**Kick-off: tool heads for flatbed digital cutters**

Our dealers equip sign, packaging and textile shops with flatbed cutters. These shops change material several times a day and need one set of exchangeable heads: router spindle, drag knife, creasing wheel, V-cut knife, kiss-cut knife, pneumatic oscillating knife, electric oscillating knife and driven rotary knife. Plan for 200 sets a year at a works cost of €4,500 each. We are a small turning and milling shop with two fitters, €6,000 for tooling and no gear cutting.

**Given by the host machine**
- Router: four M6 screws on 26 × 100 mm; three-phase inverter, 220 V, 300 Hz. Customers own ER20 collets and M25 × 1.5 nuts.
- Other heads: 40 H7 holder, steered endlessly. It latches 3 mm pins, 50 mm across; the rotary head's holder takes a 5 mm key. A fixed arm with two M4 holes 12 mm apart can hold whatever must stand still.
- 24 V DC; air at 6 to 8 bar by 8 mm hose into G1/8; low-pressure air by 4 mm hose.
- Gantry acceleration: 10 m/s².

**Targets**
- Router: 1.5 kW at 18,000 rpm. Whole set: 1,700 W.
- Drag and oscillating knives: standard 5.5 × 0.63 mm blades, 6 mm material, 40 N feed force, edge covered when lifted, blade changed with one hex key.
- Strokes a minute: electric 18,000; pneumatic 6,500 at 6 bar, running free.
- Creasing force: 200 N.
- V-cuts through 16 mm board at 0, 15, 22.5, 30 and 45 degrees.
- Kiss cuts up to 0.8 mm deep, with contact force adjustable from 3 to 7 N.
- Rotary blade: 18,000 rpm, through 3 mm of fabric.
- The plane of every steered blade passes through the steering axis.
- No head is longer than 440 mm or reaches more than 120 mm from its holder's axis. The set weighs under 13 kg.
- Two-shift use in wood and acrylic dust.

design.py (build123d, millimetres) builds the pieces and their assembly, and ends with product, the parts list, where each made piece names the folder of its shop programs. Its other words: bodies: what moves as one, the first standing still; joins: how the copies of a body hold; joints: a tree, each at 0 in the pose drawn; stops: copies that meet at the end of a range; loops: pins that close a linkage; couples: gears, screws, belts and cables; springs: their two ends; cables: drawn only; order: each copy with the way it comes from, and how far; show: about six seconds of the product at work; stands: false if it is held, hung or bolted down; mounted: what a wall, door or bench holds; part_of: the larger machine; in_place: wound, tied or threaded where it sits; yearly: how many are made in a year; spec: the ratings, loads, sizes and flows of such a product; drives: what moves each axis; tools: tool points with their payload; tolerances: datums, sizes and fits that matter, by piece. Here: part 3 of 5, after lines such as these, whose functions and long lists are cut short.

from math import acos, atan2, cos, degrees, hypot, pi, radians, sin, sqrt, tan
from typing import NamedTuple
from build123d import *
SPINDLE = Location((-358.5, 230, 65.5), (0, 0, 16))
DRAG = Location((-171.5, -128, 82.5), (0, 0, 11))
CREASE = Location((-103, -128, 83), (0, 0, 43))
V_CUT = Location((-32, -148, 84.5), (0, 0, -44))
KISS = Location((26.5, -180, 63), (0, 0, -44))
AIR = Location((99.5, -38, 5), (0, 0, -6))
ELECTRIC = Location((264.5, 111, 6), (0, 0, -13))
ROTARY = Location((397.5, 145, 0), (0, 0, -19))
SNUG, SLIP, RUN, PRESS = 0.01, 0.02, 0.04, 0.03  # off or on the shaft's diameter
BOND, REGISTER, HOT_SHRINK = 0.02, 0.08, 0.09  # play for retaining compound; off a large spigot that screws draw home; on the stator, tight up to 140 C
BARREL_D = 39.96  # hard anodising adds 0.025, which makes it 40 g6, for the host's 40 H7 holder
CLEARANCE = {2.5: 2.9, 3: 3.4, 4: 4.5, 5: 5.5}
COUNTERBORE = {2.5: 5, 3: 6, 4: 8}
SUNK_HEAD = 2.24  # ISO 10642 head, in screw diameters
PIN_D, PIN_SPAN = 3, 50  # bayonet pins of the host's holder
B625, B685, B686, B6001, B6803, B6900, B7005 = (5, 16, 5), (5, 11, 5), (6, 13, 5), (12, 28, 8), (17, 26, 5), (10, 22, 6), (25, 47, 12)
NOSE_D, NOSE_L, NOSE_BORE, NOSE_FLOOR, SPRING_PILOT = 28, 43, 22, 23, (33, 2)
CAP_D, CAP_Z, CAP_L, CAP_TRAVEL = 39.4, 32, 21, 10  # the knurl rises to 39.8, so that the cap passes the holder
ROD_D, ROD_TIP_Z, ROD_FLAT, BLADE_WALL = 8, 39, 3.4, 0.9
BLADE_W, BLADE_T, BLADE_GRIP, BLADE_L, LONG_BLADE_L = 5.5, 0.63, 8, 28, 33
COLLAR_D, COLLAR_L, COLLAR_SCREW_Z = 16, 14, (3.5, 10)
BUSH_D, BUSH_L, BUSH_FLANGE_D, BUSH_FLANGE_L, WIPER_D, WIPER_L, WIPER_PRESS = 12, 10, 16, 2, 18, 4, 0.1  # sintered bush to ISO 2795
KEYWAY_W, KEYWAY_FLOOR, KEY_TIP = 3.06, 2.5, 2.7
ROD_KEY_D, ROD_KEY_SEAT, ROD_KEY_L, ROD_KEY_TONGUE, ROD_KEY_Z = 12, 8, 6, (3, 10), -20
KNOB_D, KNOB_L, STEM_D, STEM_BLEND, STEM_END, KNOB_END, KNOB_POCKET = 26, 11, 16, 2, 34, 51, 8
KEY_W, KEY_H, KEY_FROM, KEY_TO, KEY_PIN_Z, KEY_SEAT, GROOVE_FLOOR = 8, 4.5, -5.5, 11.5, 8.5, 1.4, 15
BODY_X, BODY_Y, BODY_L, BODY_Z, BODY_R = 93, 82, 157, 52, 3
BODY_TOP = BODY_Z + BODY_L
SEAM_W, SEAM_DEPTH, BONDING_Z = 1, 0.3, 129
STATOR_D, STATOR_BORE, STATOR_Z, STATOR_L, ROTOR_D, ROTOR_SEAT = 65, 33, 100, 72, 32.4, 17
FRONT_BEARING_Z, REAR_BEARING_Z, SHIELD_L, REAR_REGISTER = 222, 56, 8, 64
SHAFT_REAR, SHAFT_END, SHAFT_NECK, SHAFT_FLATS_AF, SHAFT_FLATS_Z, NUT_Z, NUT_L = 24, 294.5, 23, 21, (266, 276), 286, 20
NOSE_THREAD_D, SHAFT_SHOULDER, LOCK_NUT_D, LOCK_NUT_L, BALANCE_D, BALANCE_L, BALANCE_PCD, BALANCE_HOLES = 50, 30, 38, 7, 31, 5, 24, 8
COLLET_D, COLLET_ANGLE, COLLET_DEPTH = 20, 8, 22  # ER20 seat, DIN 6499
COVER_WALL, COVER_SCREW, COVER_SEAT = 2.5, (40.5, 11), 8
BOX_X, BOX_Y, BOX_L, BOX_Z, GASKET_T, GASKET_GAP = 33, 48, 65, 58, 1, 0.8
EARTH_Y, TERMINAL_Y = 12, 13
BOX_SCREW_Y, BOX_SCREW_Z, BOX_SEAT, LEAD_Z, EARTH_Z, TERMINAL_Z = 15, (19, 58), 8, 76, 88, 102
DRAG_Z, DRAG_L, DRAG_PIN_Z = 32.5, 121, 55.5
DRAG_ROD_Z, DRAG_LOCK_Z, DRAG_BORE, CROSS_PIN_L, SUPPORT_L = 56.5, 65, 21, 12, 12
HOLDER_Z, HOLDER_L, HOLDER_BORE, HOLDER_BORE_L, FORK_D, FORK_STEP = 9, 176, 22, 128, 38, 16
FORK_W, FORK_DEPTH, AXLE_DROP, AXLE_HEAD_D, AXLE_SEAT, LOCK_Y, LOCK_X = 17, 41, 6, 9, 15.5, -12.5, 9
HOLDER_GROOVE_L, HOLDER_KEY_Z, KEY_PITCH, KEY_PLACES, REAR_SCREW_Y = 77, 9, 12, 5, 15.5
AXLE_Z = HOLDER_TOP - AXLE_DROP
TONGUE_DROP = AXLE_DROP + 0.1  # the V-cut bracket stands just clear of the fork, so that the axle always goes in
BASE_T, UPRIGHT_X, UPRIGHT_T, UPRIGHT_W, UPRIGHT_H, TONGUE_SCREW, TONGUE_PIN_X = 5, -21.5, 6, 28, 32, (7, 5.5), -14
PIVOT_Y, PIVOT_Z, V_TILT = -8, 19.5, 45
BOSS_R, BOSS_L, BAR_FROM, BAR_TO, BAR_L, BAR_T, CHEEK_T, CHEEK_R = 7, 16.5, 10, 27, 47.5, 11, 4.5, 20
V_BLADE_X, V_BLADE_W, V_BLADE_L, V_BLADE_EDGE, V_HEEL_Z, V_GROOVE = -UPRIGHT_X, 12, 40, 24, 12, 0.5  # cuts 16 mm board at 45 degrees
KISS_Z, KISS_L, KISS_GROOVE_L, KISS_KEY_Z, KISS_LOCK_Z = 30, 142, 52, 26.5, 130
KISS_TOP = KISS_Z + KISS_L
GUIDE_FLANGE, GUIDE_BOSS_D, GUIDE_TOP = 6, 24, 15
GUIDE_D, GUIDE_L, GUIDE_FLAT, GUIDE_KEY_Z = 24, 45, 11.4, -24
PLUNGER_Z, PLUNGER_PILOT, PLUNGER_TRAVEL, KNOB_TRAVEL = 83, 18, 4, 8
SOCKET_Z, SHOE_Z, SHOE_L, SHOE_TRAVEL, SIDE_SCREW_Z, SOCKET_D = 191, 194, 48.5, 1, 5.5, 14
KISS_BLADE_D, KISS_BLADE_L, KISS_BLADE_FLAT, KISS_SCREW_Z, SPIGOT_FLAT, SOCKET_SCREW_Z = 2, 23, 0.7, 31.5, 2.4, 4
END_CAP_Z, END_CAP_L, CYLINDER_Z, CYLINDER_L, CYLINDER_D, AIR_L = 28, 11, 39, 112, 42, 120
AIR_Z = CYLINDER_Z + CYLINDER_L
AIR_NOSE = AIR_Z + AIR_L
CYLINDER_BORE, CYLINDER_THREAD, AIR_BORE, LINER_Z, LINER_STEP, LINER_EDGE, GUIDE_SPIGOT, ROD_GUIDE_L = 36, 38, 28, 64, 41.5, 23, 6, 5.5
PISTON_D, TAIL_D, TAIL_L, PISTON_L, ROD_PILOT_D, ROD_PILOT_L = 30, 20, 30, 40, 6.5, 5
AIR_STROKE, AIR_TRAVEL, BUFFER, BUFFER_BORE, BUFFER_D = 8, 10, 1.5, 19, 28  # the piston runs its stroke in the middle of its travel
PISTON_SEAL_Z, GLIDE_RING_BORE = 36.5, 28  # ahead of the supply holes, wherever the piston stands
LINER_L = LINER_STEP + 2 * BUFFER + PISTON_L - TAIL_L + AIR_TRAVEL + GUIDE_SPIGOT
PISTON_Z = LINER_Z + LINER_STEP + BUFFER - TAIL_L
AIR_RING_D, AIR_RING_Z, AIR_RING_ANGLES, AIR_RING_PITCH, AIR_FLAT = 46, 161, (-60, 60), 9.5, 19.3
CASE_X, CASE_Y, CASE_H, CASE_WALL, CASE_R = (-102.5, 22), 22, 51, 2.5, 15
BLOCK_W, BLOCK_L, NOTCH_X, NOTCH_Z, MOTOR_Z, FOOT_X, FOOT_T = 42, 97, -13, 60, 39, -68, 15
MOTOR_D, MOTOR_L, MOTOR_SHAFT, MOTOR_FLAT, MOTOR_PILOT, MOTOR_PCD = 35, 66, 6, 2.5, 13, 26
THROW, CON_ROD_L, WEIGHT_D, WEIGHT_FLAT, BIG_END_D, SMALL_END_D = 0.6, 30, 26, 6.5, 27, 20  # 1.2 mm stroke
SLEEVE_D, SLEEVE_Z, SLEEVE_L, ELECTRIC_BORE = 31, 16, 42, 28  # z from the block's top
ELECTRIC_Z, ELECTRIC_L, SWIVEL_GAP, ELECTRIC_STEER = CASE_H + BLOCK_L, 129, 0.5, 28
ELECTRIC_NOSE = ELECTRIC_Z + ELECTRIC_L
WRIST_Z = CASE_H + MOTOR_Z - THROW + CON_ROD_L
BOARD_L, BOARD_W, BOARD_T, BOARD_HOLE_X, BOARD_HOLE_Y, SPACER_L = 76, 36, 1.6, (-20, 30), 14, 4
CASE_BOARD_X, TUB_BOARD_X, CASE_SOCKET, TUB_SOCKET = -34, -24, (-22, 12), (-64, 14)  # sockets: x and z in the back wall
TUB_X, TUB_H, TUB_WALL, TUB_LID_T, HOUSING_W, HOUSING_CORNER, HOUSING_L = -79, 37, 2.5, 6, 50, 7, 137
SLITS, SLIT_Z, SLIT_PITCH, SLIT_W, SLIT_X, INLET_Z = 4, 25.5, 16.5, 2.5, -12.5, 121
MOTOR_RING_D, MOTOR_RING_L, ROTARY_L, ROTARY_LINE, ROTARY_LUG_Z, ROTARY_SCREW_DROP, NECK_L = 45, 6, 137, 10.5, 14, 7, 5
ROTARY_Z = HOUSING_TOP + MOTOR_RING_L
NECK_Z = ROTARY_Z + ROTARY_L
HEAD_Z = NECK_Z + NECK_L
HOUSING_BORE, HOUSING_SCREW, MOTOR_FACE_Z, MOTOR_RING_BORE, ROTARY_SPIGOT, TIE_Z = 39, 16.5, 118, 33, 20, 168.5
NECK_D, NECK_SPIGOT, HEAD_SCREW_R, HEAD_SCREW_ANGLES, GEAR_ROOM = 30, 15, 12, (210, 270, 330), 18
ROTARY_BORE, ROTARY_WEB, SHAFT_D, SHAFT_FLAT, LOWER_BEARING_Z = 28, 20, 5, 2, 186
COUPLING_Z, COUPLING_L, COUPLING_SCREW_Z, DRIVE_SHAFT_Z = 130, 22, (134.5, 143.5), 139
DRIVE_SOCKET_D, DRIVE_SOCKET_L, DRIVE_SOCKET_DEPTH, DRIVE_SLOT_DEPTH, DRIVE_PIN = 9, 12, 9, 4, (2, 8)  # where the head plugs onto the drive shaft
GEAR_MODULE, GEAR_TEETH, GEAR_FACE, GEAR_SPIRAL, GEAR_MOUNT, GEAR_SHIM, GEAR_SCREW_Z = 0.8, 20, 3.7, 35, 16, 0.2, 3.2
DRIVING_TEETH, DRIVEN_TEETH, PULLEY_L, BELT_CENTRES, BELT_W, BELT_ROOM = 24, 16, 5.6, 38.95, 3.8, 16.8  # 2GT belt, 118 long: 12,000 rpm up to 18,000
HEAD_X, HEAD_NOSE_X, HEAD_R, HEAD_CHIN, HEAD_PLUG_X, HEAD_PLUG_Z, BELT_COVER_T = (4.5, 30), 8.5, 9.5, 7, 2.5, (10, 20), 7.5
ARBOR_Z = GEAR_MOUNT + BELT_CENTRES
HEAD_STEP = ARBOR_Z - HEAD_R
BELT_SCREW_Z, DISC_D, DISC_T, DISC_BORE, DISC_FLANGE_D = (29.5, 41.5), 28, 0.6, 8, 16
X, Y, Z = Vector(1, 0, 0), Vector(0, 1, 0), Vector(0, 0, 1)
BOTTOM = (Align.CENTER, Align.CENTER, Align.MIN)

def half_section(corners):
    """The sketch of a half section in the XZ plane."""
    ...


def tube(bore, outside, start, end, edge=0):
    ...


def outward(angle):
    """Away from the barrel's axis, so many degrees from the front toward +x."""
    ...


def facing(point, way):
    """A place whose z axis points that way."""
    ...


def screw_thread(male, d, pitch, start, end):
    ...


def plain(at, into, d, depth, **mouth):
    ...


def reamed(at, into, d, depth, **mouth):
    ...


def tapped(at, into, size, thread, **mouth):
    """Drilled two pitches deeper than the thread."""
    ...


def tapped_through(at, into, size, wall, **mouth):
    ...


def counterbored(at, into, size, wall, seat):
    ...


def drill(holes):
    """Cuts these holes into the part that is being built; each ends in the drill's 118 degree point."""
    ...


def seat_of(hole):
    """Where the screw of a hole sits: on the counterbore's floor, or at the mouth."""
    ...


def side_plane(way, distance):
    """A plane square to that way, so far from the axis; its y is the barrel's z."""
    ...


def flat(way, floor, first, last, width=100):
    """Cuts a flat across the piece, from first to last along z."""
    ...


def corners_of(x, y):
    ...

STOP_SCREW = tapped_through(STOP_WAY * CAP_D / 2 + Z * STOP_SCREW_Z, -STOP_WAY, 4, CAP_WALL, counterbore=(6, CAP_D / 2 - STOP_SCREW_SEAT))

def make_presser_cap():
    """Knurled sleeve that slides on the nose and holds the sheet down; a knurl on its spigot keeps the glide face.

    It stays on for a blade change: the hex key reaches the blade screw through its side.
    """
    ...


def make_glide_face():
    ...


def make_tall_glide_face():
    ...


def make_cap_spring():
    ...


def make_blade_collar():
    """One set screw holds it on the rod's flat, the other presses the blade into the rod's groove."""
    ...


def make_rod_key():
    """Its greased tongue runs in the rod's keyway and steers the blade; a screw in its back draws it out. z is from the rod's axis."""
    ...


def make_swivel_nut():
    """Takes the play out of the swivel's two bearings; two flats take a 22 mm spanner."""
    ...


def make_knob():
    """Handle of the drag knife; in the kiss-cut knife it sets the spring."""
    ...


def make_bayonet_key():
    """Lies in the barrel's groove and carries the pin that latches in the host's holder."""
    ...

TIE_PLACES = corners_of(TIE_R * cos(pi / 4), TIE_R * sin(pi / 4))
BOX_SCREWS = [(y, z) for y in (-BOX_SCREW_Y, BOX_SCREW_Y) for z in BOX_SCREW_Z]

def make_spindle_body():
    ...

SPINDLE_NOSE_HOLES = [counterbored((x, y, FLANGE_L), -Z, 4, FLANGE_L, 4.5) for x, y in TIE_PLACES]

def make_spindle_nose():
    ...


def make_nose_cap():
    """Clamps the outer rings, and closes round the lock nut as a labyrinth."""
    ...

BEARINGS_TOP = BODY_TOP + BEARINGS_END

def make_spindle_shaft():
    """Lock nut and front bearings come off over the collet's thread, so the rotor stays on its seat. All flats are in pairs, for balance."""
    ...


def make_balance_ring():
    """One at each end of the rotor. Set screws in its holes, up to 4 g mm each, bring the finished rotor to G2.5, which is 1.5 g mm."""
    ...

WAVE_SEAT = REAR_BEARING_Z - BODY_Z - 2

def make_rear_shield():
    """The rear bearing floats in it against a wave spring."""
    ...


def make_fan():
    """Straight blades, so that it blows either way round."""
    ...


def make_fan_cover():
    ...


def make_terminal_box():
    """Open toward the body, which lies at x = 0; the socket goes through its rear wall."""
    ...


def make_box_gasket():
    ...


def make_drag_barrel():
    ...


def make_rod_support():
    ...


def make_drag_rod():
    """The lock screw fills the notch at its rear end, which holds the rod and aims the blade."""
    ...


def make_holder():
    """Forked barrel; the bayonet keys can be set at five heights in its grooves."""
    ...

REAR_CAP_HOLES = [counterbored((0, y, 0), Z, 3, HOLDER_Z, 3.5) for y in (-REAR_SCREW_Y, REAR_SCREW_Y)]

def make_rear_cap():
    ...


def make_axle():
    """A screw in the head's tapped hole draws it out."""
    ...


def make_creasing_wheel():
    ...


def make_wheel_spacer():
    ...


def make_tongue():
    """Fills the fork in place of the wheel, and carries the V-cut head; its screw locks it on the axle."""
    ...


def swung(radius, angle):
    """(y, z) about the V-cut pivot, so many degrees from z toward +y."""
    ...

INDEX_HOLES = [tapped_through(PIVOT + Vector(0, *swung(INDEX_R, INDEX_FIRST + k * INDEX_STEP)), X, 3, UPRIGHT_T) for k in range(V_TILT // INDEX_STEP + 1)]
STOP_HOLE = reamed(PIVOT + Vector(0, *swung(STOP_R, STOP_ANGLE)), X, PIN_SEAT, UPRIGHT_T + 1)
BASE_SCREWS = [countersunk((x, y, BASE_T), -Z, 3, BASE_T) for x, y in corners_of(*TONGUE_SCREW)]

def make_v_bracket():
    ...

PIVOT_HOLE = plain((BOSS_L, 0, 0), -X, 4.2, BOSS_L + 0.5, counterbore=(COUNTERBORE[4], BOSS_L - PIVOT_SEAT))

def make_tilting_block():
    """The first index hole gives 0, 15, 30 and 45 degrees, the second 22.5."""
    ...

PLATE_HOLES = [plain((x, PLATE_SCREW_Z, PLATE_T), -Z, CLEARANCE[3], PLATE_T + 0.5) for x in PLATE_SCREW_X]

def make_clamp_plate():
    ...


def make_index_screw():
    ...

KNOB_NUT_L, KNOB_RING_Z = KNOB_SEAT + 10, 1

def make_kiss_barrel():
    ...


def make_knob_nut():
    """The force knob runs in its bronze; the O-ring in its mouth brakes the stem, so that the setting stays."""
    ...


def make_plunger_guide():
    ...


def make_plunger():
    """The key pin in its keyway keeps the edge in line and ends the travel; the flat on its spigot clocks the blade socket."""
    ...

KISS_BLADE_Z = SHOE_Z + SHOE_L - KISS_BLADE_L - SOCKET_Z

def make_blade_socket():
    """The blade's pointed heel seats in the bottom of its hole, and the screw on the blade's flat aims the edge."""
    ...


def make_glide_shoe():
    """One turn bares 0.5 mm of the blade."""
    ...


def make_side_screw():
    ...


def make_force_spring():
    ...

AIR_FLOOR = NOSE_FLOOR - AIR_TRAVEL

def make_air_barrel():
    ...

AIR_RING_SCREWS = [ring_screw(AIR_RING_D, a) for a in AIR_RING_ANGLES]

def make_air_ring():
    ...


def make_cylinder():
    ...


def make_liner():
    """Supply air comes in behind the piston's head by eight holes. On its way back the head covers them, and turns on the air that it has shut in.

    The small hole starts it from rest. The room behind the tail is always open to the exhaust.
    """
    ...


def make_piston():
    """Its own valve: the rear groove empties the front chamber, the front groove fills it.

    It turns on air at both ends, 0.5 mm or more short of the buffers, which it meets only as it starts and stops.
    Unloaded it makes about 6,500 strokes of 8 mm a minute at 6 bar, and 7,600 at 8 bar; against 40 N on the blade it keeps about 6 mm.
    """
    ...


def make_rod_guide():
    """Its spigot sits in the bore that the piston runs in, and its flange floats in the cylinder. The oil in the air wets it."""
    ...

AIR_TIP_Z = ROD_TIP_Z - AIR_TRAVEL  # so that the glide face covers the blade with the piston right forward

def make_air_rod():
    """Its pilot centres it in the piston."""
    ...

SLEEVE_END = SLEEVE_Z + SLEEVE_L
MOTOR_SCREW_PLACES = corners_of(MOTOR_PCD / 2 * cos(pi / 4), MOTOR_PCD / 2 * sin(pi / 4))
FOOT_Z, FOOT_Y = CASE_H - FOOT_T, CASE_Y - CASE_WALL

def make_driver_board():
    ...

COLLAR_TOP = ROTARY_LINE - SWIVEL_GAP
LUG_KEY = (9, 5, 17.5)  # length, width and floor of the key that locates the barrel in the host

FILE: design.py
NECK_SECTION = [(B685[1] + BOND, -NECK_SPIGOT, 0.3), (NECK_D - SLIP, -NECK_SPIGOT, 0.4), (NECK_D - SLIP, 0), (BARREL_D, 0, 0.4), (BARREL_D, NECK_L, 0.4), (GEAR_ROOM - SLIP, NECK_L),
                (GEAR_ROOM - SLIP, NECK_L + 1.5, 0.3), (13, NECK_L + 1.5), (13, NECK_L), (B685[1] + BOND, NECK_L, 0.3), (B685[1] + BOND, NECK_L - B685[2]), (9, NECK_L - B685[2]),
                (9, B685[2] - NECK_SPIGOT), (B685[1] + BOND, B685[2] - NECK_SPIGOT)]
HEAD_BOLTS = [plain(outward(a) * HEAD_SCREW_R - Z * NECK_SPIGOT, Z, 3.2, NECK_SPIGOT + NECK_L + 0.5) for a in HEAD_SCREW_ANGLES]
NECK_HOLES = [*HEAD_BOLTS, tapped_through((0, -NECK_D / 2, -ROTARY_SCREW_DROP), Y, 4, NECK_D / 2 - 4.5)]


def make_neck():
    """Carries the pinion shaft and pilots the head. With its one screw out, neck and head pull off, and the barrel goes into the holder."""
    with BuildPart() as neck:
        revolve(half_section(NECK_SECTION), Axis.Z)
        drill(NECK_HOLES)
    return neck.part


HEAD_PLUGS = [tapped((HEAD_PLUG_X, -18.1, z), Y, 2.5, 11, counterbore=(COUNTERBORE[2.5], 2.5)) for z in HEAD_PLUG_Z]  # grease ports of the mitre gears
ARBOR_BEARING_X = (HEAD_NOSE_X + 1.5, HEAD_X[1] - B685[2])
CROSS_BEARING_X = (HEAD_X[1] - 2 * B685[2], HEAD_X[1] - B685[2])
GEAR_POCKET_X, GEAR_ROOM_L, GEAR_POCKET_L, SIDE_POCKET, VENT_SLOT = GEAR_MOUNT + 0.5, 14, GEAR_MOUNT + 9.2, (22, 20, 10, 22), (12, 48.5, 1.6, 5.5)
HEAD_HOLES = [*HEAD_PLUGS, *[tapped(outward(a) * HEAD_SCREW_R, Z, 3, 6.5) for a in HEAD_SCREW_ANGLES], *[tapped((HEAD_X[1], 0, z), -X, 2.5, 6.5) for z in BELT_SCREW_Z],
              plain((HEAD_X[1], 0, GEAR_MOUNT), -X, 9, HEAD_X[1] - GEAR_MOUNT), plain((HEAD_X[1], 0, ARBOR_Z), -X, 9, HEAD_X[1] - HEAD_NOSE_X + 0.5)]


def make_rotary_head():
    left, right = HEAD_X
    with BuildPart() as head:
        Cylinder(BARREL_D / 2, 32, align=BOTTOM)
        with BuildSketch(Plane.YZ.offset(left)) as front:
            Polygon((-20, HEAD_CHIN), (20, HEAD_CHIN), (20, 37), (HEAD_R, 44.5), (HEAD_R, ARBOR_Z), (-HEAD_R, ARBOR_Z), (-HEAD_R, 44.5), (-20, 37), align=None)
            fillet([v for v in front.vertices() if abs(v.Y - 44.5) < 0.1], 4.5)
            with Locations((0, ARBOR_Z)):
                Circle(HEAD_R)
        extrude(amount=right - left)
        with BuildSketch(Plane.XY.offset(HEAD_CHIN)):  # the flanks close in toward the belt
            for side in (-1, 1):
                Polygon(*[(-8.5, side * 20.6), (right, side * 12), (right, side * 25), (-8.5, side * 25)][::side], align=None)
        extrude(amount=ARBOR_Z, mode=Mode.SUBTRACT)
        with BuildSketch(Plane.XZ) as blade_room:
            Polygon((-21, 19.6), (0, 28), (left, 29.5), (left, HEAD_STEP), (HEAD_NOSE_X, HEAD_STEP), (HEAD_NOSE_X, 70), (-21, 70), align=None)
            fillet([v for v in blade_room.vertices() if abs(v.Y - 29.5) < 0.1], 3.5)
        extrude(amount=25, both=True, mode=Mode.SUBTRACT)
        for way in (Y, -Y):
            with BuildSketch(Plane.XZ.offset(-way.Y * HEAD_R)):
                with Locations(SIDE_POCKET[:2]):
                    RectangleRounded(*SIDE_POCKET[2:], 3.2)
            extrude(amount=10, dir=way, mode=Mode.SUBTRACT)
        with BuildSketch(Plane.XZ.offset(HEAD_R - 1.5)):
            with Locations(VENT_SLOT[:2]):
                SlotOverall(VENT_SLOT[3], VENT_SLOT[2], rotation=90)
        extrude(amount=5, mode=Mode.SUBTRACT)
        Cylinder(GEAR_ROOM / 2, GEAR_ROOM_L, align=BOTTOM, mode=Mode.SUBTRACT)
        with BuildSketch():
            RectangleRounded(GEAR_POCKET_X, GEAR_ROOM + 0.4, 3.2, align=(Align.MIN, Align.CENTER))
        extrude(amount=GEAR_POCKET_L, mode=Mode.SUBTRACT)
        for z, floor in ((GEAR_MOUNT, CROSS_BEARING_X[0]), (ARBOR_Z, ARBOR_BEARING_X[0])):
            with Locations(facing((right, 0, z), X)):
                Hole((B685[1] + BOND) / 2, right - floor)
        drill(HEAD_HOLES)
    return head.part


BELT_COVER_HOLES = [counterbored((0, z, BELT_COVER_T), -Z, 2.5, BELT_COVER_T, 2.7) for z in BELT_SCREW_Z]


def make_belt_cover():
    with BuildPart() as cover:
        with BuildSketch():
            with Locations((0, GEAR_MOUNT + BELT_CENTRES / 2)):
                SlotCenterToCenter(BELT_CENTRES, 2 * HEAD_R, rotation=90)
        extrude(amount=BELT_COVER_T)
        fillet(cover.edges().group_by(Axis.Z)[-1], 1.5)
        with BuildSketch():
            with Locations((0, GEAR_MOUNT + BELT_CENTRES / 2)):
                SlotCenterToCenter(BELT_CENTRES, BELT_ROOM, rotation=90)
            with Locations(*[(0, z) for z in BELT_SCREW_Z]):
                Circle(3.5, mode=Mode.SUBTRACT)
        extrude(amount=BELT_COVER_T - 1.5, mode=Mode.SUBTRACT)
        drill(BELT_COVER_HOLES)
    return cover.part


PINION_END = -NECK_SPIGOT - DRIVE_SOCKET_L
PINION_SHAFT_SECTION = [(SHAFT_D + RUN, PINION_END, 0.8), (DRIVE_SOCKET_D, PINION_END, 0.3), (DRIVE_SOCKET_D, -NECK_SPIGOT - 0.5, 0.3), (6.8, -NECK_SPIGOT - 0.5), (6.8, -NECK_SPIGOT), (SHAFT_D, -NECK_SPIGOT),
                        (SHAFT_D, NECK_L + 9.5, 0.3), (0, NECK_L + 9.5), (0, PINION_END + DRIVE_SOCKET_DEPTH), (SHAFT_D + RUN, PINION_END + DRIVE_SOCKET_DEPTH)]


def make_pinion_shaft():
    """Its socket centres the drive shaft's end, and the slot takes the drive pin."""
    with BuildPart() as shaft:
        revolve(half_section(PINION_SHAFT_SECTION), Axis.Z)
        flat(Y, SHAFT_FLAT, NECK_L + GEAR_SCREW_Z - 2.5, NECK_L + GEAR_SCREW_Z + 2.5)
        with Locations((0, 0, PINION_END)):
            Box(DRIVE_PIN[0] + 0.1, 2 * DRIVE_SOCKET_D, DRIVE_SLOT_DEPTH, align=BOTTOM, mode=Mode.SUBTRACT)
    return shaft.part


DRIVE_SHAFT_L = NECK_Z + PINION_END + DRIVE_SOCKET_DEPTH - 1 - DRIVE_SHAFT_Z
DRIVE_PIN_Z = NECK_Z + PINION_END + DRIVE_SLOT_DEPTH / 2
DRIVE_SHAFT_SECTION = [(0, 0), (SHAFT_D, 0, 0.3), (SHAFT_D, DRIVE_SHAFT_L, 0.8), (0, DRIVE_SHAFT_L)]
DRIVE_SHAFT_HOLES = [reamed((0, SHAFT_D / 2, DRIVE_PIN_Z - DRIVE_SHAFT_Z), -Y, DRIVE_PIN[0] - SNUG, SHAFT_D + 1)]


def make_drive_shaft():
    """Stays in the barrel when the head is off."""
    with BuildPart() as shaft:
        revolve(half_section(DRIVE_SHAFT_SECTION), Axis.Z)
        flat(Y, SHAFT_FLAT, COUPLING_SCREW_Z[1] - DRIVE_SHAFT_Z - 2.5, COUPLING_SCREW_Z[1] - DRIVE_SHAFT_Z + 2.5)
        drill(DRIVE_SHAFT_HOLES)
    return shaft.part


PULLEY_END = HEAD_X[1] + PULLEY_L
CROSS_SHAFT_SECTION = [(0, 6.5), (SHAFT_D, 6.5, 0.3), (SHAFT_D, GEAR_MOUNT), (6.8, GEAR_MOUNT), (6.8, CROSS_BEARING_X[0]), (SHAFT_D, CROSS_BEARING_X[0]), (SHAFT_D, PULLEY_END, 0.3), (0, PULLEY_END)]


def make_cross_shaft():
    with BuildPart() as shaft:
        revolve(half_section(CROSS_SHAFT_SECTION), Axis.Z)
        flat(X, SHAFT_FLAT, GEAR_MOUNT - GEAR_SCREW_Z - 2.5, GEAR_MOUNT - GEAR_SCREW_Z + 2.5)
        flat(X, SHAFT_FLAT, HEAD_X[1], PULLEY_END + 1)
    return shaft.part


DISC_FLANGE_L = 4
COLLAR_X = DISC_T / 2 + DISC_FLANGE_L
ARBOR_SECTION = [(0, -9), (5, -9, 0.6), (5, -2.6), (3.9, -2.6), (3.9, -1), (DISC_BORE - SLIP, -1, 0.2), (DISC_BORE - SLIP, COLLAR_X), (DISC_FLANGE_D, COLLAR_X, 0.3), (DISC_FLANGE_D, HEAD_NOSE_X - 0.4, 0.3),
                 (6.8, HEAD_NOSE_X - 0.4), (6.8, ARBOR_BEARING_X[0]), (SHAFT_D, ARBOR_BEARING_X[0]), (SHAFT_D, PULLEY_END, 0.3), (0, PULLEY_END)]
ARBOR_THREAD = screw_thread(True, 5, 0.8, -9, -2.6)
ARBOR_HOLES = [plain((DISC_FLANGE_D / 2, 0, (COLLAR_X + HEAD_NOSE_X - 0.4) / 2), -X, 2, 4)]  # for the tommy bar that holds it while the nut is turned


def make_arbor():
    with BuildPart() as arbor:
        revolve(half_section(ARBOR_SECTION), Axis.Z)
        flat(X, SHAFT_FLAT, HEAD_X[1], PULLEY_END + 1)
        drill(ARBOR_HOLES)
    return arbor.part


ARBOR_SPACER_SECTION = tube(5.1, 6.8, 0, ARBOR_BEARING_X[1] - ARBOR_BEARING_X[0] - B685[2])


def make_arbor_spacer():
    with BuildPart() as spacer:
        revolve(half_section(ARBOR_SPACER_SECTION), Axis.Z)
    return spacer.part


DISC_FLANGE_SECTION = tube(DISC_BORE, DISC_FLANGE_D, 0, DISC_FLANGE_L, 0.3)


def make_blade_flange():
    with BuildPart() as flange:
        revolve(half_section(DISC_FLANGE_SECTION), Axis.Z)
    return flange.part


BLADE_NUT_L = 11
BLADE_NUT_SECTION = [(8.5, 0), (15, 0, 0.3), (15, 1.5), (10, 7), (10, BLADE_NUT_L, 0.8), (5, BLADE_NUT_L), (5, 1.5), (8.5, 1.5)]
BLADE_NUT_THREAD = screw_thread(False, 5, 0.8, 1.5, BLADE_NUT_L)


def make_blade_nut():
    with BuildPart() as nut:
        revolve(half_section(BLADE_NUT_SECTION), Axis.Z)
        for way in (X, -X):
            flat(way, 4, 7, BLADE_NUT_L + 1)
    return nut.part


# ================================================================ bought parts
HEX_KEY = {2.5: 2, 3: 2.5, 4: 3, 5: 4}


def socket_screw(corners, key, top, depth):
    with BuildPart() as screw:
        revolve(half_section(corners), Axis.Z)
        with BuildSketch(Plane.XY.offset(top)):
            RegularPolygon(key / 2, 6, major_radius=False)
        extrude(amount=-depth, mode=Mode.SUBTRACT)
    return screw.part


def cap_screw(d, length):
    head = {2.5: 4.5, 3: 5.5, 4: 7}[d]
    return socket_screw([(0, -length), (d, -length, 0.12 * d), (d, 0), (head, 0), (head, d, 0.1 * d), (0, d)], HEX_KEY[d], d, 0.55 * d)


def button_screw(d, length):
    return socket_screw([(0, -length), (d, -length, 0.12 * d), (d, 0), (1.9 * d, 0), (1.9 * d, 0.08 * d), (1.7 * d, 0.24 * d), (0.8 * d, 0.55 * d), (0, 0.55 * d)], HEX_KEY[d] - 0.5, 0.55 * d, 0.35 * d)


def sunk_screw(d, length):
    return socket_screw([(0, -length), (d, -length, 0.1 * d), (d, -0.62 * d), (SUNK_HEAD * d, 0), (0, 0)], HEX_KEY[d] - 0.5, 0, 0.44 * d)


def set_screw(d, length):
    return socket_screw([(0, -length), (d, -length, 0.12 * d), (d, 0), (0, 0)], d / 2, 0, min(0.5 * d, length / 2))


def turned(corners):
    with BuildPart() as part:
        revolve(half_section(corners), Axis.Z)
    return part.part


def dowel(length, d=PIN_D):
    return turned([(0, 0), (d, 0, 0.1 * d), (d, length, 0.1 * d), (0, length)])


def make_stop_screw():
    """DIN 922: the head seats in the cap, and the dog point runs in the nose's slot."""
    with BuildPart() as screw:
        revolve(half_section([(0, -5), (2.5, -5, 0.2), (2.5, -3), (4, -3, 0.4), (4, 0), (5.5, 0), (5.5, 2.4, 0.3), (0, 2.4)]), Axis.Z)
        with Locations((0, 0, 2.4)):
            Box(6, 0.6, 2.4, mode=Mode.SUBTRACT)
    return screw.part


def make_wrist_screw():
    """The shoulder carries the small end's bearing and enters the crosshead's cheek; the head clamps the inner ring."""
    return socket_screw([(0, -12), (4, -12, 0.4), (4, -6), (B625[0], -6, 0.1), (B625[0], 0), (8, 0), (8, 3, 0.3), (0, 3)], 3, 3, 2)


def make_thin_nut():
    with BuildPart() as nut:
        add(hexagon(8, 5, 2.5))
        revolve(half_section([(0, 0), (8, 0), (9.3, 0.5), (9.3, 2), (8, 2.5), (0, 2.5)]), Axis.Z, mode=Mode.INTERSECT)
    return nut.part


def make_guide_bush():
    """The flange's seat is z = 0."""
    return turned([(ROD_D, -BUSH_L, 0.3), (BUSH_D + PRESS, -BUSH_L, 0.5), (BUSH_D + PRESS, 0), (BUSH_FLANGE_D, 0), (BUSH_FLANGE_D, BUSH_FLANGE_L, 0.2), (ROD_D, BUSH_FLANGE_L, 0.3)])


def make_wiper():
    return turned([(10, 0), (WIPER_D + WIPER_PRESS, 0, 0.4), (WIPER_D + WIPER_PRESS, WIPER_L), (14, WIPER_L), (14, 1.5), (10.5, 1.5), (8.8, WIPER_L), (ROD_D, WIPER_L), (ROD_D, WIPER_L - 0.4)])


def bearing(size):
    bore, outside, width = size
    inner, outer, race = (bore + k * (outside - bore) for k in (0.32, 0.38, 0.2))
    low, high = 0.4 * width, 0.6 * width
    return (turned([(bore, 0), (inner, 0), (inner, low - RUN), (race - RUN, low - RUN), (race - RUN, high + RUN), (inner, high + RUN), (inner, width), (bore, width)]),
            turned([(outer, 0), (outside, 0, 0.3), (outside, width, 0.3), (outer, width), (outer, high), (race, high), (race, low), (outer, low)]))


def o_ring(bore, cord):
    with BuildPart() as ring:
        Torus((bore + cord) / 2, cord / 2)
    return ring.part


def hexagon(flats, bore, length):
    with BuildPart() as nut:
        with BuildSketch():
            RegularPolygon(flats / 2, 6, major_radius=False)
            Circle(bore / 2, mode=Mode.SUBTRACT)
        extrude(amount=length)
    return nut.part


def flat_blade(width, length, rake):
    """Carbide, ground on both sides; the edge falls by rake across its width."""
    with BuildPart() as blade:
        with BuildSketch(Plane.XZ):
            Polygon((1.1 - width / 2, 0), (width / 2 - 1.1, 0), (width / 2, 1.1), (width / 2, length - rake), (-width / 2, length), (-width / 2, 1.1), align=None)
        extrude(amount=BLADE_T / 2, both=True)
        with BuildSketch(Plane(origin=(-width / 2, 0, length), x_dir=Y, z_dir=(-width, 0, rake))):
            for side in (-1, 1):
                Polygon(*[(side * 0.02, 0.01), (side * 0.02, -1), (side * 1, -1), (side * 1, 4.5)][::side], align=None)
        extrude(amount=3 * width + rake, both=True, mode=Mode.SUBTRACT)
    return blade.part


def make_kiss_blade():
    """The flat on its shank lies parallel to the edge."""
    with BuildPart() as blade:
        revolve(half_section([(0, 0), (KISS_BLADE_D, 1.5), (KISS_BLADE_D, KISS_BLADE_L), (0, KISS_BLADE_L)]), Axis.Z)
        flat(Y, KISS_BLADE_FLAT, 0, 8)
        for normal in ((1, 0, 1), (0.2, 1, 0.25), (0.2, -1, 0.25)):
            split(bisect_by=Plane(origin=(-0.3, 0, KISS_BLADE_L + 0.05), z_dir=normal), keep=Keep.BOTTOM)
    return blade.part


def make_rotary_blade():
    """Ten-sided, with an edge on every side."""
    with BuildPart() as blade:
        for z, radius in ((-DISC_T / 2, DISC_D / 2 - 1.5), (0, DISC_D / 2), (DISC_T / 2, DISC_D / 2 - 1.5)):
            with BuildSketch(Plane.XY.offset(z)):
                RegularPolygon(radius, 10)
        loft(ruled=True)
        Hole(DISC_BORE / 2)
    return blade.part


def make_stator():
    """Stack and both winding heads."""
    return turned([(STATOR_BORE, 0), (38, 0), (38, -16, -4), (60, -16, -4), (60, 0), (STATOR_D + HOT_SHRINK, 0, 0.4), (STATOR_D + HOT_SHRINK, STATOR_L, 0.4), (60, STATOR_L),
                   (60, STATOR_L + 16, -4), (38, STATOR_L + 16, -4), (38, STATOR_L), (STATOR_BORE, STATOR_L)])


def make_lock_nut():
    with BuildPart() as nut:
        revolve(half_section([(25, 0), (32, 0), (LOCK_NUT_D, 1.7), (LOCK_NUT_D, LOCK_NUT_L, 0.4), (25, LOCK_NUT_L)]), Axis.Z)
        with PolarLocations(LOCK_NUT_D / 2, 4):
            Box(4, 5, 2 * LOCK_NUT_L, mode=Mode.SUBTRACT)
    return nut.part


def make_collet():
    """ER20 for a 6 mm shank; z = 0 is its gauge plane."""
    with BuildPart() as collet:
        revolve(half_section([(6, -20), (COLLET_D - 40 * tan(radians(COLLET_ANGLE)), -20), (COLLET_D, 0), (21, 3.6), (17.4, 3.6), (17.4, 6), (19.5, 6), (19.5, 7), (14.5, 11.3), (6, 11.3)]), Axis.Z)
        with Locations((0, 0, -16)):
            with PolarLocations(7, 6):
                Box(12, 0.5, 30, align=BOTTOM, mode=Mode.SUBTRACT)
    return collet.part


def make_collet_nut():
    cone = SHAFT_END - NUT_Z + 7
    with BuildPart() as nut:
        revolve(half_section([(25, 0), (34, 0, 0.5), (34, NUT_L, 2), (14.27, NUT_L), (19.5, cone), (22, cone), (22, 11), (25, 11)]), Axis.Z)
        with BuildSketch(Plane.XY.offset(8)):
            Circle(20)
            RegularPolygon(15, 6, major_radius=False, rotation=45, mode=Mode.SUBTRACT)
        extrude(amount=NUT_L, mode=Mode.SUBTRACT)
    return nut.part


def panel_socket(thread, flange, outside, inside):
    """Four poles; the wall's outer face is z = 0, and the solder cups are at the inner end."""
    with BuildPart() as socket:
        revolve(half_section([(0, -inside), (thread, -inside, 0.6), (thread, 0), (flange, 0), (flange, 2.5, 0.4), (flange - 3, 2.5), (flange - 3, outside, 0.8), (flange - 7, outside), (flange - 7, 3), (0, 3)]), Axis.Z)
        with Locations((0, 0, 3)):
            with PolarLocations(thread / 5, 4, 45):
                Cylinder(thread / 18, outside - 4, align=BOTTOM)
    return socket.part


def make_terminal_block():
    """Three poles in porcelain; z = 0 is its foot."""
    with BuildPart() as block:
        Box(34, 16, 3, align=BOTTOM)
        Box(19, 16, 14, align=BOTTOM)
        with Locations((0, 0, 14)):
            with GridLocations(6, 8, 3, 2):
                Hole(2, 3)
        with Locations((-TERMINAL_Y, 0, 3), (TERMINAL_Y, 0, 3)):
            Hole(CLEARANCE[3] / 2)
    return block.part


def make_earth_tag():
    with BuildPart() as tag:
        with BuildSketch():
            Circle(4)
            Rectangle(12, 4, align=(Align.MIN, Align.CENTER))
            Circle(2.15, mode=Mode.SUBTRACT)
        extrude(amount=0.8)
        with Locations((7, 0, 0)):
            Box(5, 4, 3.6, align=(Align.MIN, Align.CENTER, Align.MIN))
    return tag.part


def elbow_stud(thread, length, flats, high, bore):
    """The port's face is z = 0."""
    with BuildPart() as stud:
        with BuildSketch():
            RegularPolygon(flats / 2, 6, major_radius=False)
        extrude(amount=high)
        Cylinder(thread / 2, length, align=(Align.CENTER, Align.CENTER, Align.MAX))
        Cylinder(bore / 2 + 1.2, high + 4, align=BOTTOM)
        Cylinder(bore / 2, 3 * (length + high), mode=Mode.SUBTRACT)
    return stud.part


def elbow_body(d, start, corner, reach, hose, bore):
    """Its push-in mouth looks along +x."""
    with BuildPart() as body:
        revolve(half_section([(0, start), (d, start, 0.5), (d, corner + d / 2 - 0.6, -d / 2 + 1), (0, corner + d / 2 - 0.6)]), Axis.Z)
        with Locations(facing((0, 0, corner), X)):
            Cylinder(0.4 * d, reach, align=BOTTOM)
        with Locations(facing((0.55 * d, 0, corner), X)):
            Cylinder(d / 2, reach - 0.55 * d, align=BOTTOM)
        with Locations(facing((reach, 0, corner), X)):
            CounterBoreHole(bore / 2, hose / 2 + 1, reach / 2, reach + bore / 2 + 0.2)
        Cylinder(bore / 2 - 0.1, corner, align=BOTTOM, mode=Mode.SUBTRACT)
        Cylinder(bore / 2 + 1.2, start + 4, align=BOTTOM, mode=Mode.SUBTRACT)
    return body.part


def elbow_collet(hose, flange, length):
    return turned([(hose, -4), (hose + 2, -4), (hose + 2, 0), (flange, 0), (flange, length, 0.4), (hose, length)])


LEAD_START, LEAD_WAY, LEAD_L = Vector(MOTOR_D / 2 - 2, 0, 4 - MOTOR_L), Vector(cos(radians(32)), 0, -sin(radians(32))), 30


def motor_case(sleeved):
    """Its mounting face is z = 0. The knife motor's leads leave sideways in a sleeve."""
    with BuildPart() as case:
        revolve(half_section([(6.2, -MOTOR_L), (MOTOR_D, -MOTOR_L, 0.8), (MOTOR_D, 7 - MOTOR_L), (MOTOR_D - 0.6, 7.3 - MOTOR_L), (MOTOR_D, 7.6 - MOTOR_L), (MOTOR_D, 0, 0.3), (MOTOR_PILOT - SLIP, 0),
                              (MOTOR_PILOT - SLIP, 2, 0.3), (6.2, 2), (6.2, -9), (17, -9), (17, 12 - MOTOR_L), (6.2, 12 - MOTOR_L)]), Axis.Z)
        drill([tapped((x, y, 0), -Z, 3, 6) for x, y in MOTOR_SCREW_PLACES])
        if sleeved:
            with Locations(facing(LEAD_START, LEAD_WAY)):
                Cylinder(2.5, 8, align=BOTTOM)
            with Locations(facing(LEAD_START + LEAD_WAY * 5, LEAD_WAY)):
                Cylinder(4, LEAD_L - 5, align=BOTTOM)
    return case.part


def motor_rotor(tail):
    with BuildPart() as rotor:
        revolve(half_section([(0, -MOTOR_L - tail), (MOTOR_SHAFT, -MOTOR_L - tail, 0.6), (MOTOR_SHAFT, 12.1 - MOTOR_L), (16, 12.1 - MOTOR_L), (16, -9.1), (MOTOR_SHAFT, -9.1), (MOTOR_SHAFT, 20, 0.3), (0, 20)]), Axis.Z)
        flat(-X, MOTOR_FLAT, 14, 21)
    return rotor.part


def make_coupling():
    with BuildPart() as coupling:
        revolve(half_section([(MOTOR_SHAFT, 0), (16, 0, 0.4), (16, COUPLING_L, 0.4), (SHAFT_D, COUPLING_L), (SHAFT_D, 8.5), (MOTOR_SHAFT, 8.5)]), Axis.Z)
        drill([plain((0, 8, z - COUPLING_Z), -Y, 3, 6.5) for z in COUPLING_SCREW_Z])
    return coupling.part


def mitre_gear(hand):
    """Spiral teeth, left hand (1) or right (-1). Its shim lies on z = 0."""
    m, radius = GEAR_MODULE, GEAR_MODULE * GEAR_TEETH / 2
    apex, inner = Vector(0, 0, GEAR_MOUNT), 1 - GEAR_FACE / (radius * sqrt(2))
    twist = hand * degrees(sqrt(2) * tan(radians(GEAR_SPIRAL))) / ((1 + inner) / 2)

    def on_cone(height, across=0, scale=1):
        return apex + (Vector(radius + height / sqrt(2), across, GEAR_MOUNT - radius + height / sqrt(2)) - apex) * scale

    rim = [on_cone(-2.6 * m), on_cone(m), on_cone(m, 0, inner), on_cone(-2 * m, 0, inner)]
    gap = [(-1.25 * m, 0.42 * m), (-0.4 * m, 0.68 * m), (0, 0.85 * m), (0.5 * m, 1.1 * m), (1.2 * m, 1.55 * m)]
    with BuildPart() as gear:
        revolve(half_section([(SHAFT_D, GEAR_SHIM), (6.8, GEAR_SHIM), (6.8, 0.5), (12, 0.5), (12, rim[0].Z), *[(2 * p.X, p.Z) for p in rim], (SHAFT_D, rim[-1].Z)]), Axis.Z)
        sections = [Wire.make_polygon([on_cone(h, w, k) for h, w in gap] + [on_cone(h, -w, k) for h, w in reversed(gap)]).rotate(Axis.Z, twist * (k - 1))
                    for k in (1.05, (1 + inner) / 2, inner - 0.05)]
        with PolarLocations(0, GEAR_TEETH):
            add(Solid.make_loft(sections), mode=Mode.SUBTRACT)
        drill([plain((6, 0, GEAR_SCREW_Z), -X, 3, 4.5)])
    return gear.part


def pulley_d(teeth):
    return teeth * 2 / pi - 0.51


def pulley(teeth, flanged):
    """The small pulley guides the belt between its flanges; the large one has none, so that the belt slides on and off."""
    d, (first, last) = pulley_d(teeth), (1, 5) if flanged else (0.4, PULLEY_L)
    rim = [(13, 0.4), (13, first), (d, first), (d, last), (13, last), (13, PULLEY_L)] if flanged else [(d, first), (d, last)]
    with BuildPart() as wheel:
        revolve(half_section([(0, 0), (6.8, 0), (6.8, 0.4), *rim, (0, PULLEY_L)]), Axis.Z)
        with BuildSketch(Plane.XY.offset(first)):
            with PolarLocations(d / 2 - 0.2, teeth):
                Circle(0.56)
        extrude(amount=last - first, mode=Mode.SUBTRACT)
        with BuildSketch():
            Circle((SHAFT_D + RUN) / 2)
            with Locations((SHAFT_FLAT + 2.02, 0)):
                Rectangle(4, 6, mode=Mode.SUBTRACT)
        extrude(amount=PULLEY_L, mode=Mode.SUBTRACT)
    return wheel.part


def make_belt():
    """The large pulley's axis is the origin."""
    slant = degrees(acos((pulley_d(DRIVING_TEETH) - pulley_d(DRIVEN_TEETH)) / 2 / BELT_CENTRES))
    with BuildPart() as belt:
        with BuildSketch():
            for back, mode in ((0.65, Mode.ADD), (0, Mode.SUBTRACT)):
                large, small = pulley_d(DRIVING_TEETH) / 2 + back, pulley_d(DRIVEN_TEETH) / 2 + back
                (x0, y0), (x1, y1) = swung(large, slant), swung(small, slant)
                with BuildLine():
                    ThreePointArc((-x0, y0), (0, -large), (x0, y0))
                    Line((x0, y0), (x1, BELT_CENTRES + y1))
                    ThreePointArc((x1, BELT_CENTRES + y1), (0, BELT_CENTRES + small), (-x1, BELT_CENTRES + y1))
                    Line((-x1, BELT_CENTRES + y1), (-x0, y0))
                make_face(mode=mode)
        extrude(amount=BELT_W)
    return belt.part


def make_lug_key():
    with BuildPart() as key:
        with BuildSketch():
            SlotOverall(*LUG_KEY[:2])
        extrude(amount=LUG_KEY[1])
    return key.part


def board_plug(poles, pitch, wide, high):
    """Header with its latching plug pushed home; the poles lie along y."""
    with BuildPart() as plug:
        Box(wide, poles * pitch + 0.5, high, align=BOTTOM)
        with Locations((wide / 2, 0, high / 4)):
            Box(1.6, pitch, high / 2, align=BOTTOM)
    return plug.part


# ================================================================ places
def up(z):
    return Pos(0, 0, z)


def tip_at(point, way, length):
    """For a screw of that length whose tip bears at the point."""
    return facing(Vector(point) + way * length, way)


def turned_to(origin, x, z):
    return Plane(origin=origin, x_dir=x, z_dir=z).location


STEERED = ELECTRIC * Rot(0, 0, ELECTRIC_STEER)
NOSES = [DRAG * up(DRAG_Z + DRAG_L), AIR * up(AIR_NOSE), STEERED * up(ELECTRIC_NOSE)]
TIPS = [nose * up(z) for nose, z in zip(NOSES, (ROD_TIP_Z, AIR_TIP_Z, ROD_TIP_Z))]
WIPERS = [NOSES[1] * up(AIR_FLOOR - WIPER_L), NOSES[2] * up(NOSE_FLOOR - WIPER_L)]
FORKS = [CREASE, V_CUT]
KEYS = [head * side_plane(way, GROOVE_FLOOR).location * Pos(0, z)
        for head, z in ((CREASE, HOLDER_Z + HOLDER_KEY_Z), (V_CUT, HOLDER_Z + HOLDER_KEY_Z), (KISS, KISS_Z + KISS_KEY_Z)) for way in (X, -X)]
BODY_SIDE = SPINDLE * turned_to((-BODY_X / 2, 0, 0), -Y, -X)
BOX = SPINDLE * Pos(-BODY_X / 2 - GASKET_GAP, 0, BOX_Z)
WHEEL = CREASE * up(AXLE_Z) * Rot(90, 0, 0)
V_HEAD = V_CUT * up(AXLE_Z + TONGUE_DROP)
TILTED = V_HEAD * Pos(UPRIGHT_X, PIVOT_Y, PIVOT_Z) * Rot(-V_TILT, 0, 0)
PLATE = TILTED * Pos(0, V_GROOVE - BOSS_R - BLADE_T) * Rot(90, 0, 0)
AIR_PORT = AIR * up(END_CAP_Z) * Rot(0, 0, 30) * Rot(0, 180, 0)
ROD_GUIDE_Z = LINER_Z + LINER_L
CRANK_Z0 = CASE_H + MOTOR_Z
KNIFE_MOTOR = ELECTRIC * turned_to((NOTCH_X, 0, CRANK_Z0), -Z, X)
CRANK = ELECTRIC * turned_to((0, 0, CRANK_Z0), -Z, X)
CON_ROD = ELECTRIC * turned_to((0, 0, CRANK_Z0 - THROW), Y, X)
WRIST = ELECTRIC * up(WRIST_Z)
POST = ELECTRIC * up(ELECTRIC_Z)
SIDE = ELECTRIC * turned_to((BLOCK_W / 2, 0, CRANK_Z0), -Y, -X)
LID_Z = TUB_H - TUB_LID_T
BOARDS = [ELECTRIC * Pos(CASE_BOARD_X, 0, FOOT_Z - SPACER_L) * Rot(0, 180, 0), ROTARY * Pos(TUB_BOARD_X, 0, LID_Z - SPACER_L) * Rot(180, 0, 0)]
SOCKETS = [ELECTRIC * turned_to((CASE_SOCKET[0], CASE_Y, CASE_SOCKET[1]), X, Y), ROTARY * turned_to((TUB_SOCKET[0], HOUSING_W / 2, TUB_SOCKET[1]), X, Y)]
ROTARY_MOTOR = ROTARY * up(MOTOR_FACE_Z) * Rot(0, 0, -90)
COOLING_PORT = ROTARY * turned_to((-HOUSING_W / 2, 0, TUB_H + INLET_Z), -Z, -X)
HEAD = ROTARY * up(HEAD_Z)
CROSS = HEAD * turned_to((0, 0, GEAR_MOUNT), -Z, X) * Rot(0, 0, 180 / GEAR_TEETH)
GEARS = [HEAD * Rot(0, 0, 90), CROSS * up(GEAR_MOUNT) * Rot(180, 0, 0)]
ARBOR = HEAD * turned_to((0, 0, ARBOR_Z), Y, X)
BELT_COVER = HEAD * turned_to((HEAD_X[1], 0, 0), Y, X)
SMALL_BEARINGS = [ROTARY * up(LOWER_BEARING_Z), HEAD * up(-B685[2]), *[CROSS * up(x) for x in CROSS_BEARING_X], *[ARBOR * up(x) for x in ARBOR_BEARING_X], ROTARY * up(NECK_Z - NECK_SPIGOT)]

SWIVEL_BEARINGS = [*[POST * up(z) for z in (SLEEVE_Z, SLEEVE_END - B6803[2])], *[ROTARY * up(ROTARY_Z + z) for z in (COLLAR_TOP - B6803[2], -ROTARY_SPIGOT)]]

if __name__ == "__main__":
    cap, face, knob, holder, bush = make_presser_cap(), make_glide_face(), make_knob(), make_holder(), make_guide_bush()
    spring, collar, key, rear_cap, axle = make_cap_spring(), make_blade_collar(), make_bayonet_key(), make_rear_cap(), make_axle()
    spacer, board, balance_ring, rod_key, swivel_nut = make_wheel_spacer(), make_driver_board(), make_balance_ring(), make_rod_key(), make_swivel_nut()
    b7005, b6001, b625, b6900, b6803, b686, b685 = map(bearing, (B7005, B6001, B625, B6900, B6803, B686, B685))
    buffer = turned(tube(BUFFER_BORE, BUFFER_D, 0, BUFFER))
    short_blade = flat_blade(BLADE_W, BLADE_L, 9)
    assembly = Compound(children=[
        # router spindle
        SPINDLE * up(BODY_Z) * make_spindle_body(),  # Spindle body
        SPINDLE * up(STATOR_Z) * make_stator(),  # Stator
        SPINDLE * up(STATOR_Z) * turned(tube(ROTOR_SEAT, ROTOR_D, 0, STATOR_L, 0.4)),  # Rotor
        SPINDLE * make_spindle_shaft(),  # Spindle shaft
        *[SPINDLE * up(z) * balance_ring for z in (STATOR_Z - BALANCE_L, STATOR_Z + STATOR_L)],  # Balance ring
        *[SPINDLE * up(FRONT_BEARING_Z + k * B7005[2]) * b7005[0] for k in range(2)],  # Front bearing inner
        *[SPINDLE * up(FRONT_BEARING_Z + k * B7005[2]) * b7005[1] for k in range(2)],  # Front bearing outer
        SPINDLE * up(BEARINGS_TOP) * make_lock_nut(),  # Lock nut
        SPINDLE * up(BODY_TOP) * make_spindle_nose(),  # Spindle nose
        *[SPINDLE * up(BODY_TOP) * seat_of(h) * cap_screw(4, 16) for h in SPINDLE_NOSE_HOLES],  # Nose screw
        SPINDLE * up(BEARINGS_TOP) * make_nose_cap(),  # Nose cap
        SPINDLE * up(SHAFT_END) * make_collet(),  # Collet
        SPINDLE * up(NUT_Z) * make_collet_nut(),  # Collet nut
        SPINDLE * up(REAR_BEARING_Z) * b6001[0],  # Rear bearing inner
        SPINDLE * up(REAR_BEARING_Z) * b6001[1],  # Rear bearing outer
        SPINDLE * up(BODY_Z + WAVE_SEAT) * turned(tube(22, 27.6, -0.02, 2.02)),  # Wave spring
        SPINDLE * up(BODY_Z) * make_rear_shield(),  # Rear shield
        *[SPINDLE * facing((x, y, BODY_Z - SHIELD_L), -Z) * cap_screw(4, 16) for x, y in TIE_PLACES],  # Shield screw
        SPINDLE * up(SHAFT_REAR) * make_fan(),  # Fan
        SPINDLE * up(SHAFT_REAR - 1.2) * turned(tube(4.3, 15, 0, 1.2)),  # Fan washer
        SPINDLE * facing((0, 0, SHAFT_REAR - 1.2), -Z) * cap_screw(4, 10),  # Fan screw
        SPINDLE * make_fan_cover(),  # Fan cover
        *[SPINDLE * facing((x, y, BODY_Z - COVER_SEAT), -Z) * cap_screw(4, 16) for x, y in corners_of(*COVER_SCREW)],  # Cover screw
        BODY_SIDE * Pos(0, TERMINAL_Z) * make_terminal_block(),  # Terminal block
        *[BODY_SIDE * Pos(y, TERMINAL_Z, 3) * cap_screw(3, 8) for y in (-TERMINAL_Y, TERMINAL_Y)],  # Terminal screw
        BODY_SIDE * Pos(0, LEAD_Z) * turned([(9, -14), (12.3, -14, 0.6), (12.3, 0), (15, 0), (15, 1.5), (9, 1.5, 0.6)]),  # Lead grommet
        BODY_SIDE * Pos(-EARTH_Y, EARTH_Z) * turned(tube(4.3, 8, 0, 0.5)),  # Earth washer
        BODY_SIDE * Pos(-EARTH_Y, EARTH_Z, 0.5) * make_earth_tag(),  # Earth tag
        BODY_SIDE * Pos(-EARTH_Y, EARTH_Z, 1.3) * button_screw(4, 8),  # Earth screw
        BODY_SIDE * Pos(TERMINAL_Y, BONDING_Z) * button_screw(3, 6),  # Bonding screw
        BODY_SIDE * Pos(0, BOX_Z) * make_box_gasket(),  # Box gasket
        BOX * make_terminal_box(),  # Terminal box
        *[BOX * facing((-BOX_SEAT, y, z), -X) * cap_screw(3, 16) for y, z in BOX_SCREWS],  # Box screw
        BOX * facing((-BOX_X / 2, 0, 0), -Z) * panel_socket(20, 30, 13, 9),  # Spindle socket
        BOX * Pos(-BOX_X / 2, 0, COVER_WALL) * Rot(0, 0, 30) * hexagon(24, 20, 4),  # Spindle socket nut
        # drag knife
        DRAG * up(DRAG_Z) * make_drag_barrel(),  # Drag barrel
        DRAG * knob,  # Drag knob
        NOSES[0] * up(NOSE_FLOOR - SUPPORT_L) * make_rod_support(),  # Rod support
        TIPS[0] * make_drag_rod(),  # Drag rod
        DRAG * tip_at((0, ROD_FLAT, DRAG_LOCK_Z), Y, 16) * set_screw(5, 16),  # Rod lock screw
        *[DRAG * facing(way * PIN_SPAN / 2 + Z * DRAG_PIN_Z, -way) * dowel(CROSS_PIN_L) for way in (X, -X)],  # Cross pin
        # the three knife noses
        *[tip * up(-COLLAR_L) * collar for tip in TIPS],  # Blade collar
        *[tip * tip_at((0, ROD_FLAT, COLLAR_SCREW_Z[0] - COLLAR_L), Y, 5) * set_screw(4, 5) for tip in TIPS],  # Collar screw
        *[tip * tip_at((0, BLADE_T / 2, COLLAR_SCREW_Z[1] - COLLAR_L), Y, 8) * set_screw(4, 8) for tip in TIPS],  # Blade screw
        *[tip * up(-BLADE_GRIP) * short_blade for tip in TIPS[:2]],  # Blade
        TIPS[2] * up(-BLADE_GRIP) * flat_blade(BLADE_W, LONG_BLADE_L, 16),  # Long blade
        *[nose * spring for nose in NOSES],  # Cap spring
        NOSES[0] * up(CAP_Z) * cap,  # Drag cap
        NOSES[1] * up(CAP_Z) * cap,  # Air cap
        NOSES[2] * up(CAP_Z) * cap,  # Electric cap
        *[nose * up(CAP_Z) * seat_of(STOP_SCREW) * make_stop_screw() for nose in NOSES],  # Cap stop screw
        *[place * make_wiper() for place in WIPERS],  # Wiper
        *[nose * up(ROD_KEY_Z) * Rot(-90, 0, 0) * rod_key for nose in NOSES[1:]],  # Rod key
        NOSES[0] * up(CAP_Z + CAP_L) * face,  # Drag glide face
        NOSES[1] * up(CAP_Z + CAP_L) * face,  # Air glide face
        NOSES[2] * up(CAP_Z + CAP_L) * make_tall_glide_face(),  # Tall glide face
        # forked holders
        CREASE * up(HOLDER_Z) * holder,  # Crease holder
        V_CUT * up(HOLDER_Z) * holder,  # V holder
        *[head * rear_cap for head in FORKS],  # Rear cap
        *[head * seat_of(h) * cap_screw(3, 12) for head in FORKS for h in REAR_CAP_HOLES],  # Rear cap screw
        *[head * facing((0, -AXLE_SEAT, AXLE_Z), -Y) * axle for head in FORKS],  # Axle
        *[head * tip_at(way * (B625[0] - SLIP) / 2 + Vector(0, LOCK_Y, AXLE_Z), way, 6) * set_screw(4, 6) for head in FORKS for way in (X, -X)],  # Axle lock screw
        *[place * key for place in KEYS],  # Bayonet key
        *[place * Pos(0, KEY_PIN_Z) * dowel(PIN_SPAN / 2 - GROOVE_FLOOR) for place in KEYS],  # Bayonet pin
        *[place * up(KEY_SEAT) * cap_screw(3, 6) for place in KEYS],  # Key screw
        # creasing wheel
        WHEEL * make_creasing_wheel(),  # Creasing wheel
        *[WHEEL * up(z) * b625[0] for z in (-B625[2], 0)],  # Wheel bearing inner
        *[WHEEL * up(z) * b625[1] for z in (-B625[2], 0)],  # Wheel bearing outer
        *[WHEEL * facing(way * B625[2], way) * spacer for way in (-Z, Z)],  # Wheel spacer
        # V-cut head
        V_HEAD * make_tongue(),  # Tongue
        V_HEAD * tip_at(((B625[0] - SLIP) / 2, 0, -TONGUE_DROP), X, 8) * set_screw(5, 8),  # Tongue screw
        V_HEAD * make_v_bracket(),  # V bracket
        V_HEAD * Pos(TONGUE_PIN_X, 0, BASE_T - 10.5) * dowel(10),  # Bracket dowel
        *[V_HEAD * seat_of(h) * sunk_screw(3, 12) for h in BASE_SCREWS],  # Bracket screw
        V_HEAD * facing(STOP_HOLE.at + X / 2, X) * dowel(8),  # Stop pin
        TILTED * make_tilting_block(),  # Tilting block
        TILTED * seat_of(PIVOT_HOLE) * cap_screw(4, 16),  # Pivot screw
        V_HEAD * seat_of(INDEX_HOLES[-1]) * make_index_screw(),  # Index screw
        TILTED * Pos(V_BLADE_X, V_GROOVE - BOSS_R - BLADE_T / 2, V_HEEL_Z) * flat_blade(V_BLADE_W, V_BLADE_L, V_BLADE_EDGE),  # V blade
        PLATE * make_clamp_plate(),  # Clamp plate
        *[PLATE * seat_of(h) * button_screw(3, 10) for h in PLATE_HOLES],  # Plate screw
        # kiss-cut knife
        KISS * up(KISS_Z) * make_kiss_barrel(),  # Kiss barrel
        KISS * up(KISS_Z) * make_knob_nut(),  # Knob nut
        KISS * up(KISS_Z + KNOB_RING_Z + 1.05) * o_ring(STEM_D, 1.5),  # Knob ring
        KISS * knob,  # Kiss knob
        KISS * up(KNOB_END - KNOB_POCKET) * make_force_spring(),  # Force spring
        KISS * up(KISS_TOP) * make_plunger_guide(),  # Plunger guide
        KISS * tip_at((0, GUIDE_FLAT, KISS_Z + KISS_LOCK_Z), Y, 8) * set_screw(5, 8),  # Guide lock screw
        KISS * up(KISS_TOP + GUIDE_TOP - BUSH_FLANGE_L) * bush,  # Guide bush-1
        KISS * facing((0, 0, KISS_TOP - GUIDE_L), -Z) * bush,  # Guide bush-2
        KISS * facing((0, KEY_TIP, KISS_TOP + GUIDE_KEY_Z), Y) * dowel(8),  # Plunger key
        KISS * up(PLUNGER_Z) * make_plunger(),  # Plunger
        KISS * up(SOCKET_Z) * make_blade_socket(),  # Blade socket
        KISS * up(SOCKET_Z + KISS_BLADE_Z) * make_kiss_blade(),  # Kiss blade
        KISS * tip_at((0, SPIGOT_FLAT, SOCKET_Z + SOCKET_SCREW_Z), Y, 4) * set_screw(3, 4),  # Socket screw
        KISS * tip_at((0, KISS_BLADE_FLAT, SOCKET_Z + KISS_SCREW_Z), Y, 3) * set_screw(3, 3),  # Kiss blade screw
        KISS * up(SHOE_Z) * make_glide_shoe(),  # Glide shoe
        KISS * turned_to(((SOCKET_D - RUN) / 2, 0, SHOE_Z + SIDE_SCREW_Z), -Z, X) * make_side_screw(),  # Side screw
        # pneumatic oscillating knife
        AIR * up(AIR_Z) * make_air_barrel(),  # Air barrel
        WIPERS[0] * up(-BUSH_FLANGE_L - 0.5) * bush,  # Guide bush-3
        AIR * up(AIR_RING_Z) * make_air_ring(),  # Air ring
        *[AIR * up(AIR_RING_Z) * seat_of(h) * button_screw(3, 8) for h in AIR_RING_SCREWS],  # Air ring screw
        AIR * up(CYLINDER_Z) * make_cylinder(),  # Cylinder
        AIR * up(ROD_GUIDE_Z) * make_rod_guide(),  # Rod guide
        AIR * up(LINER_Z) * make_liner(),  # Liner
        AIR * up(PISTON_Z) * make_piston(),  # Piston
        AIR * up(PISTON_Z + PISTON_SEAL_Z + 1.05) * o_ring(25, 1.5),  # Piston seal
        AIR * up(PISTON_Z + PISTON_SEAL_Z + 0.05) * turned(tube(GLIDE_RING_BORE, PISTON_D, 0, 2)),  # Glide ring
        TIPS[1] * make_air_rod(),  # Air rod
        AIR * up(PISTON_Z + TAIL_L - BUFFER) * buffer,  # Rear buffer
        AIR * up(ROD_GUIDE_Z - GUIDE_SPIGOT - BUFFER) * buffer,  # Front buffer
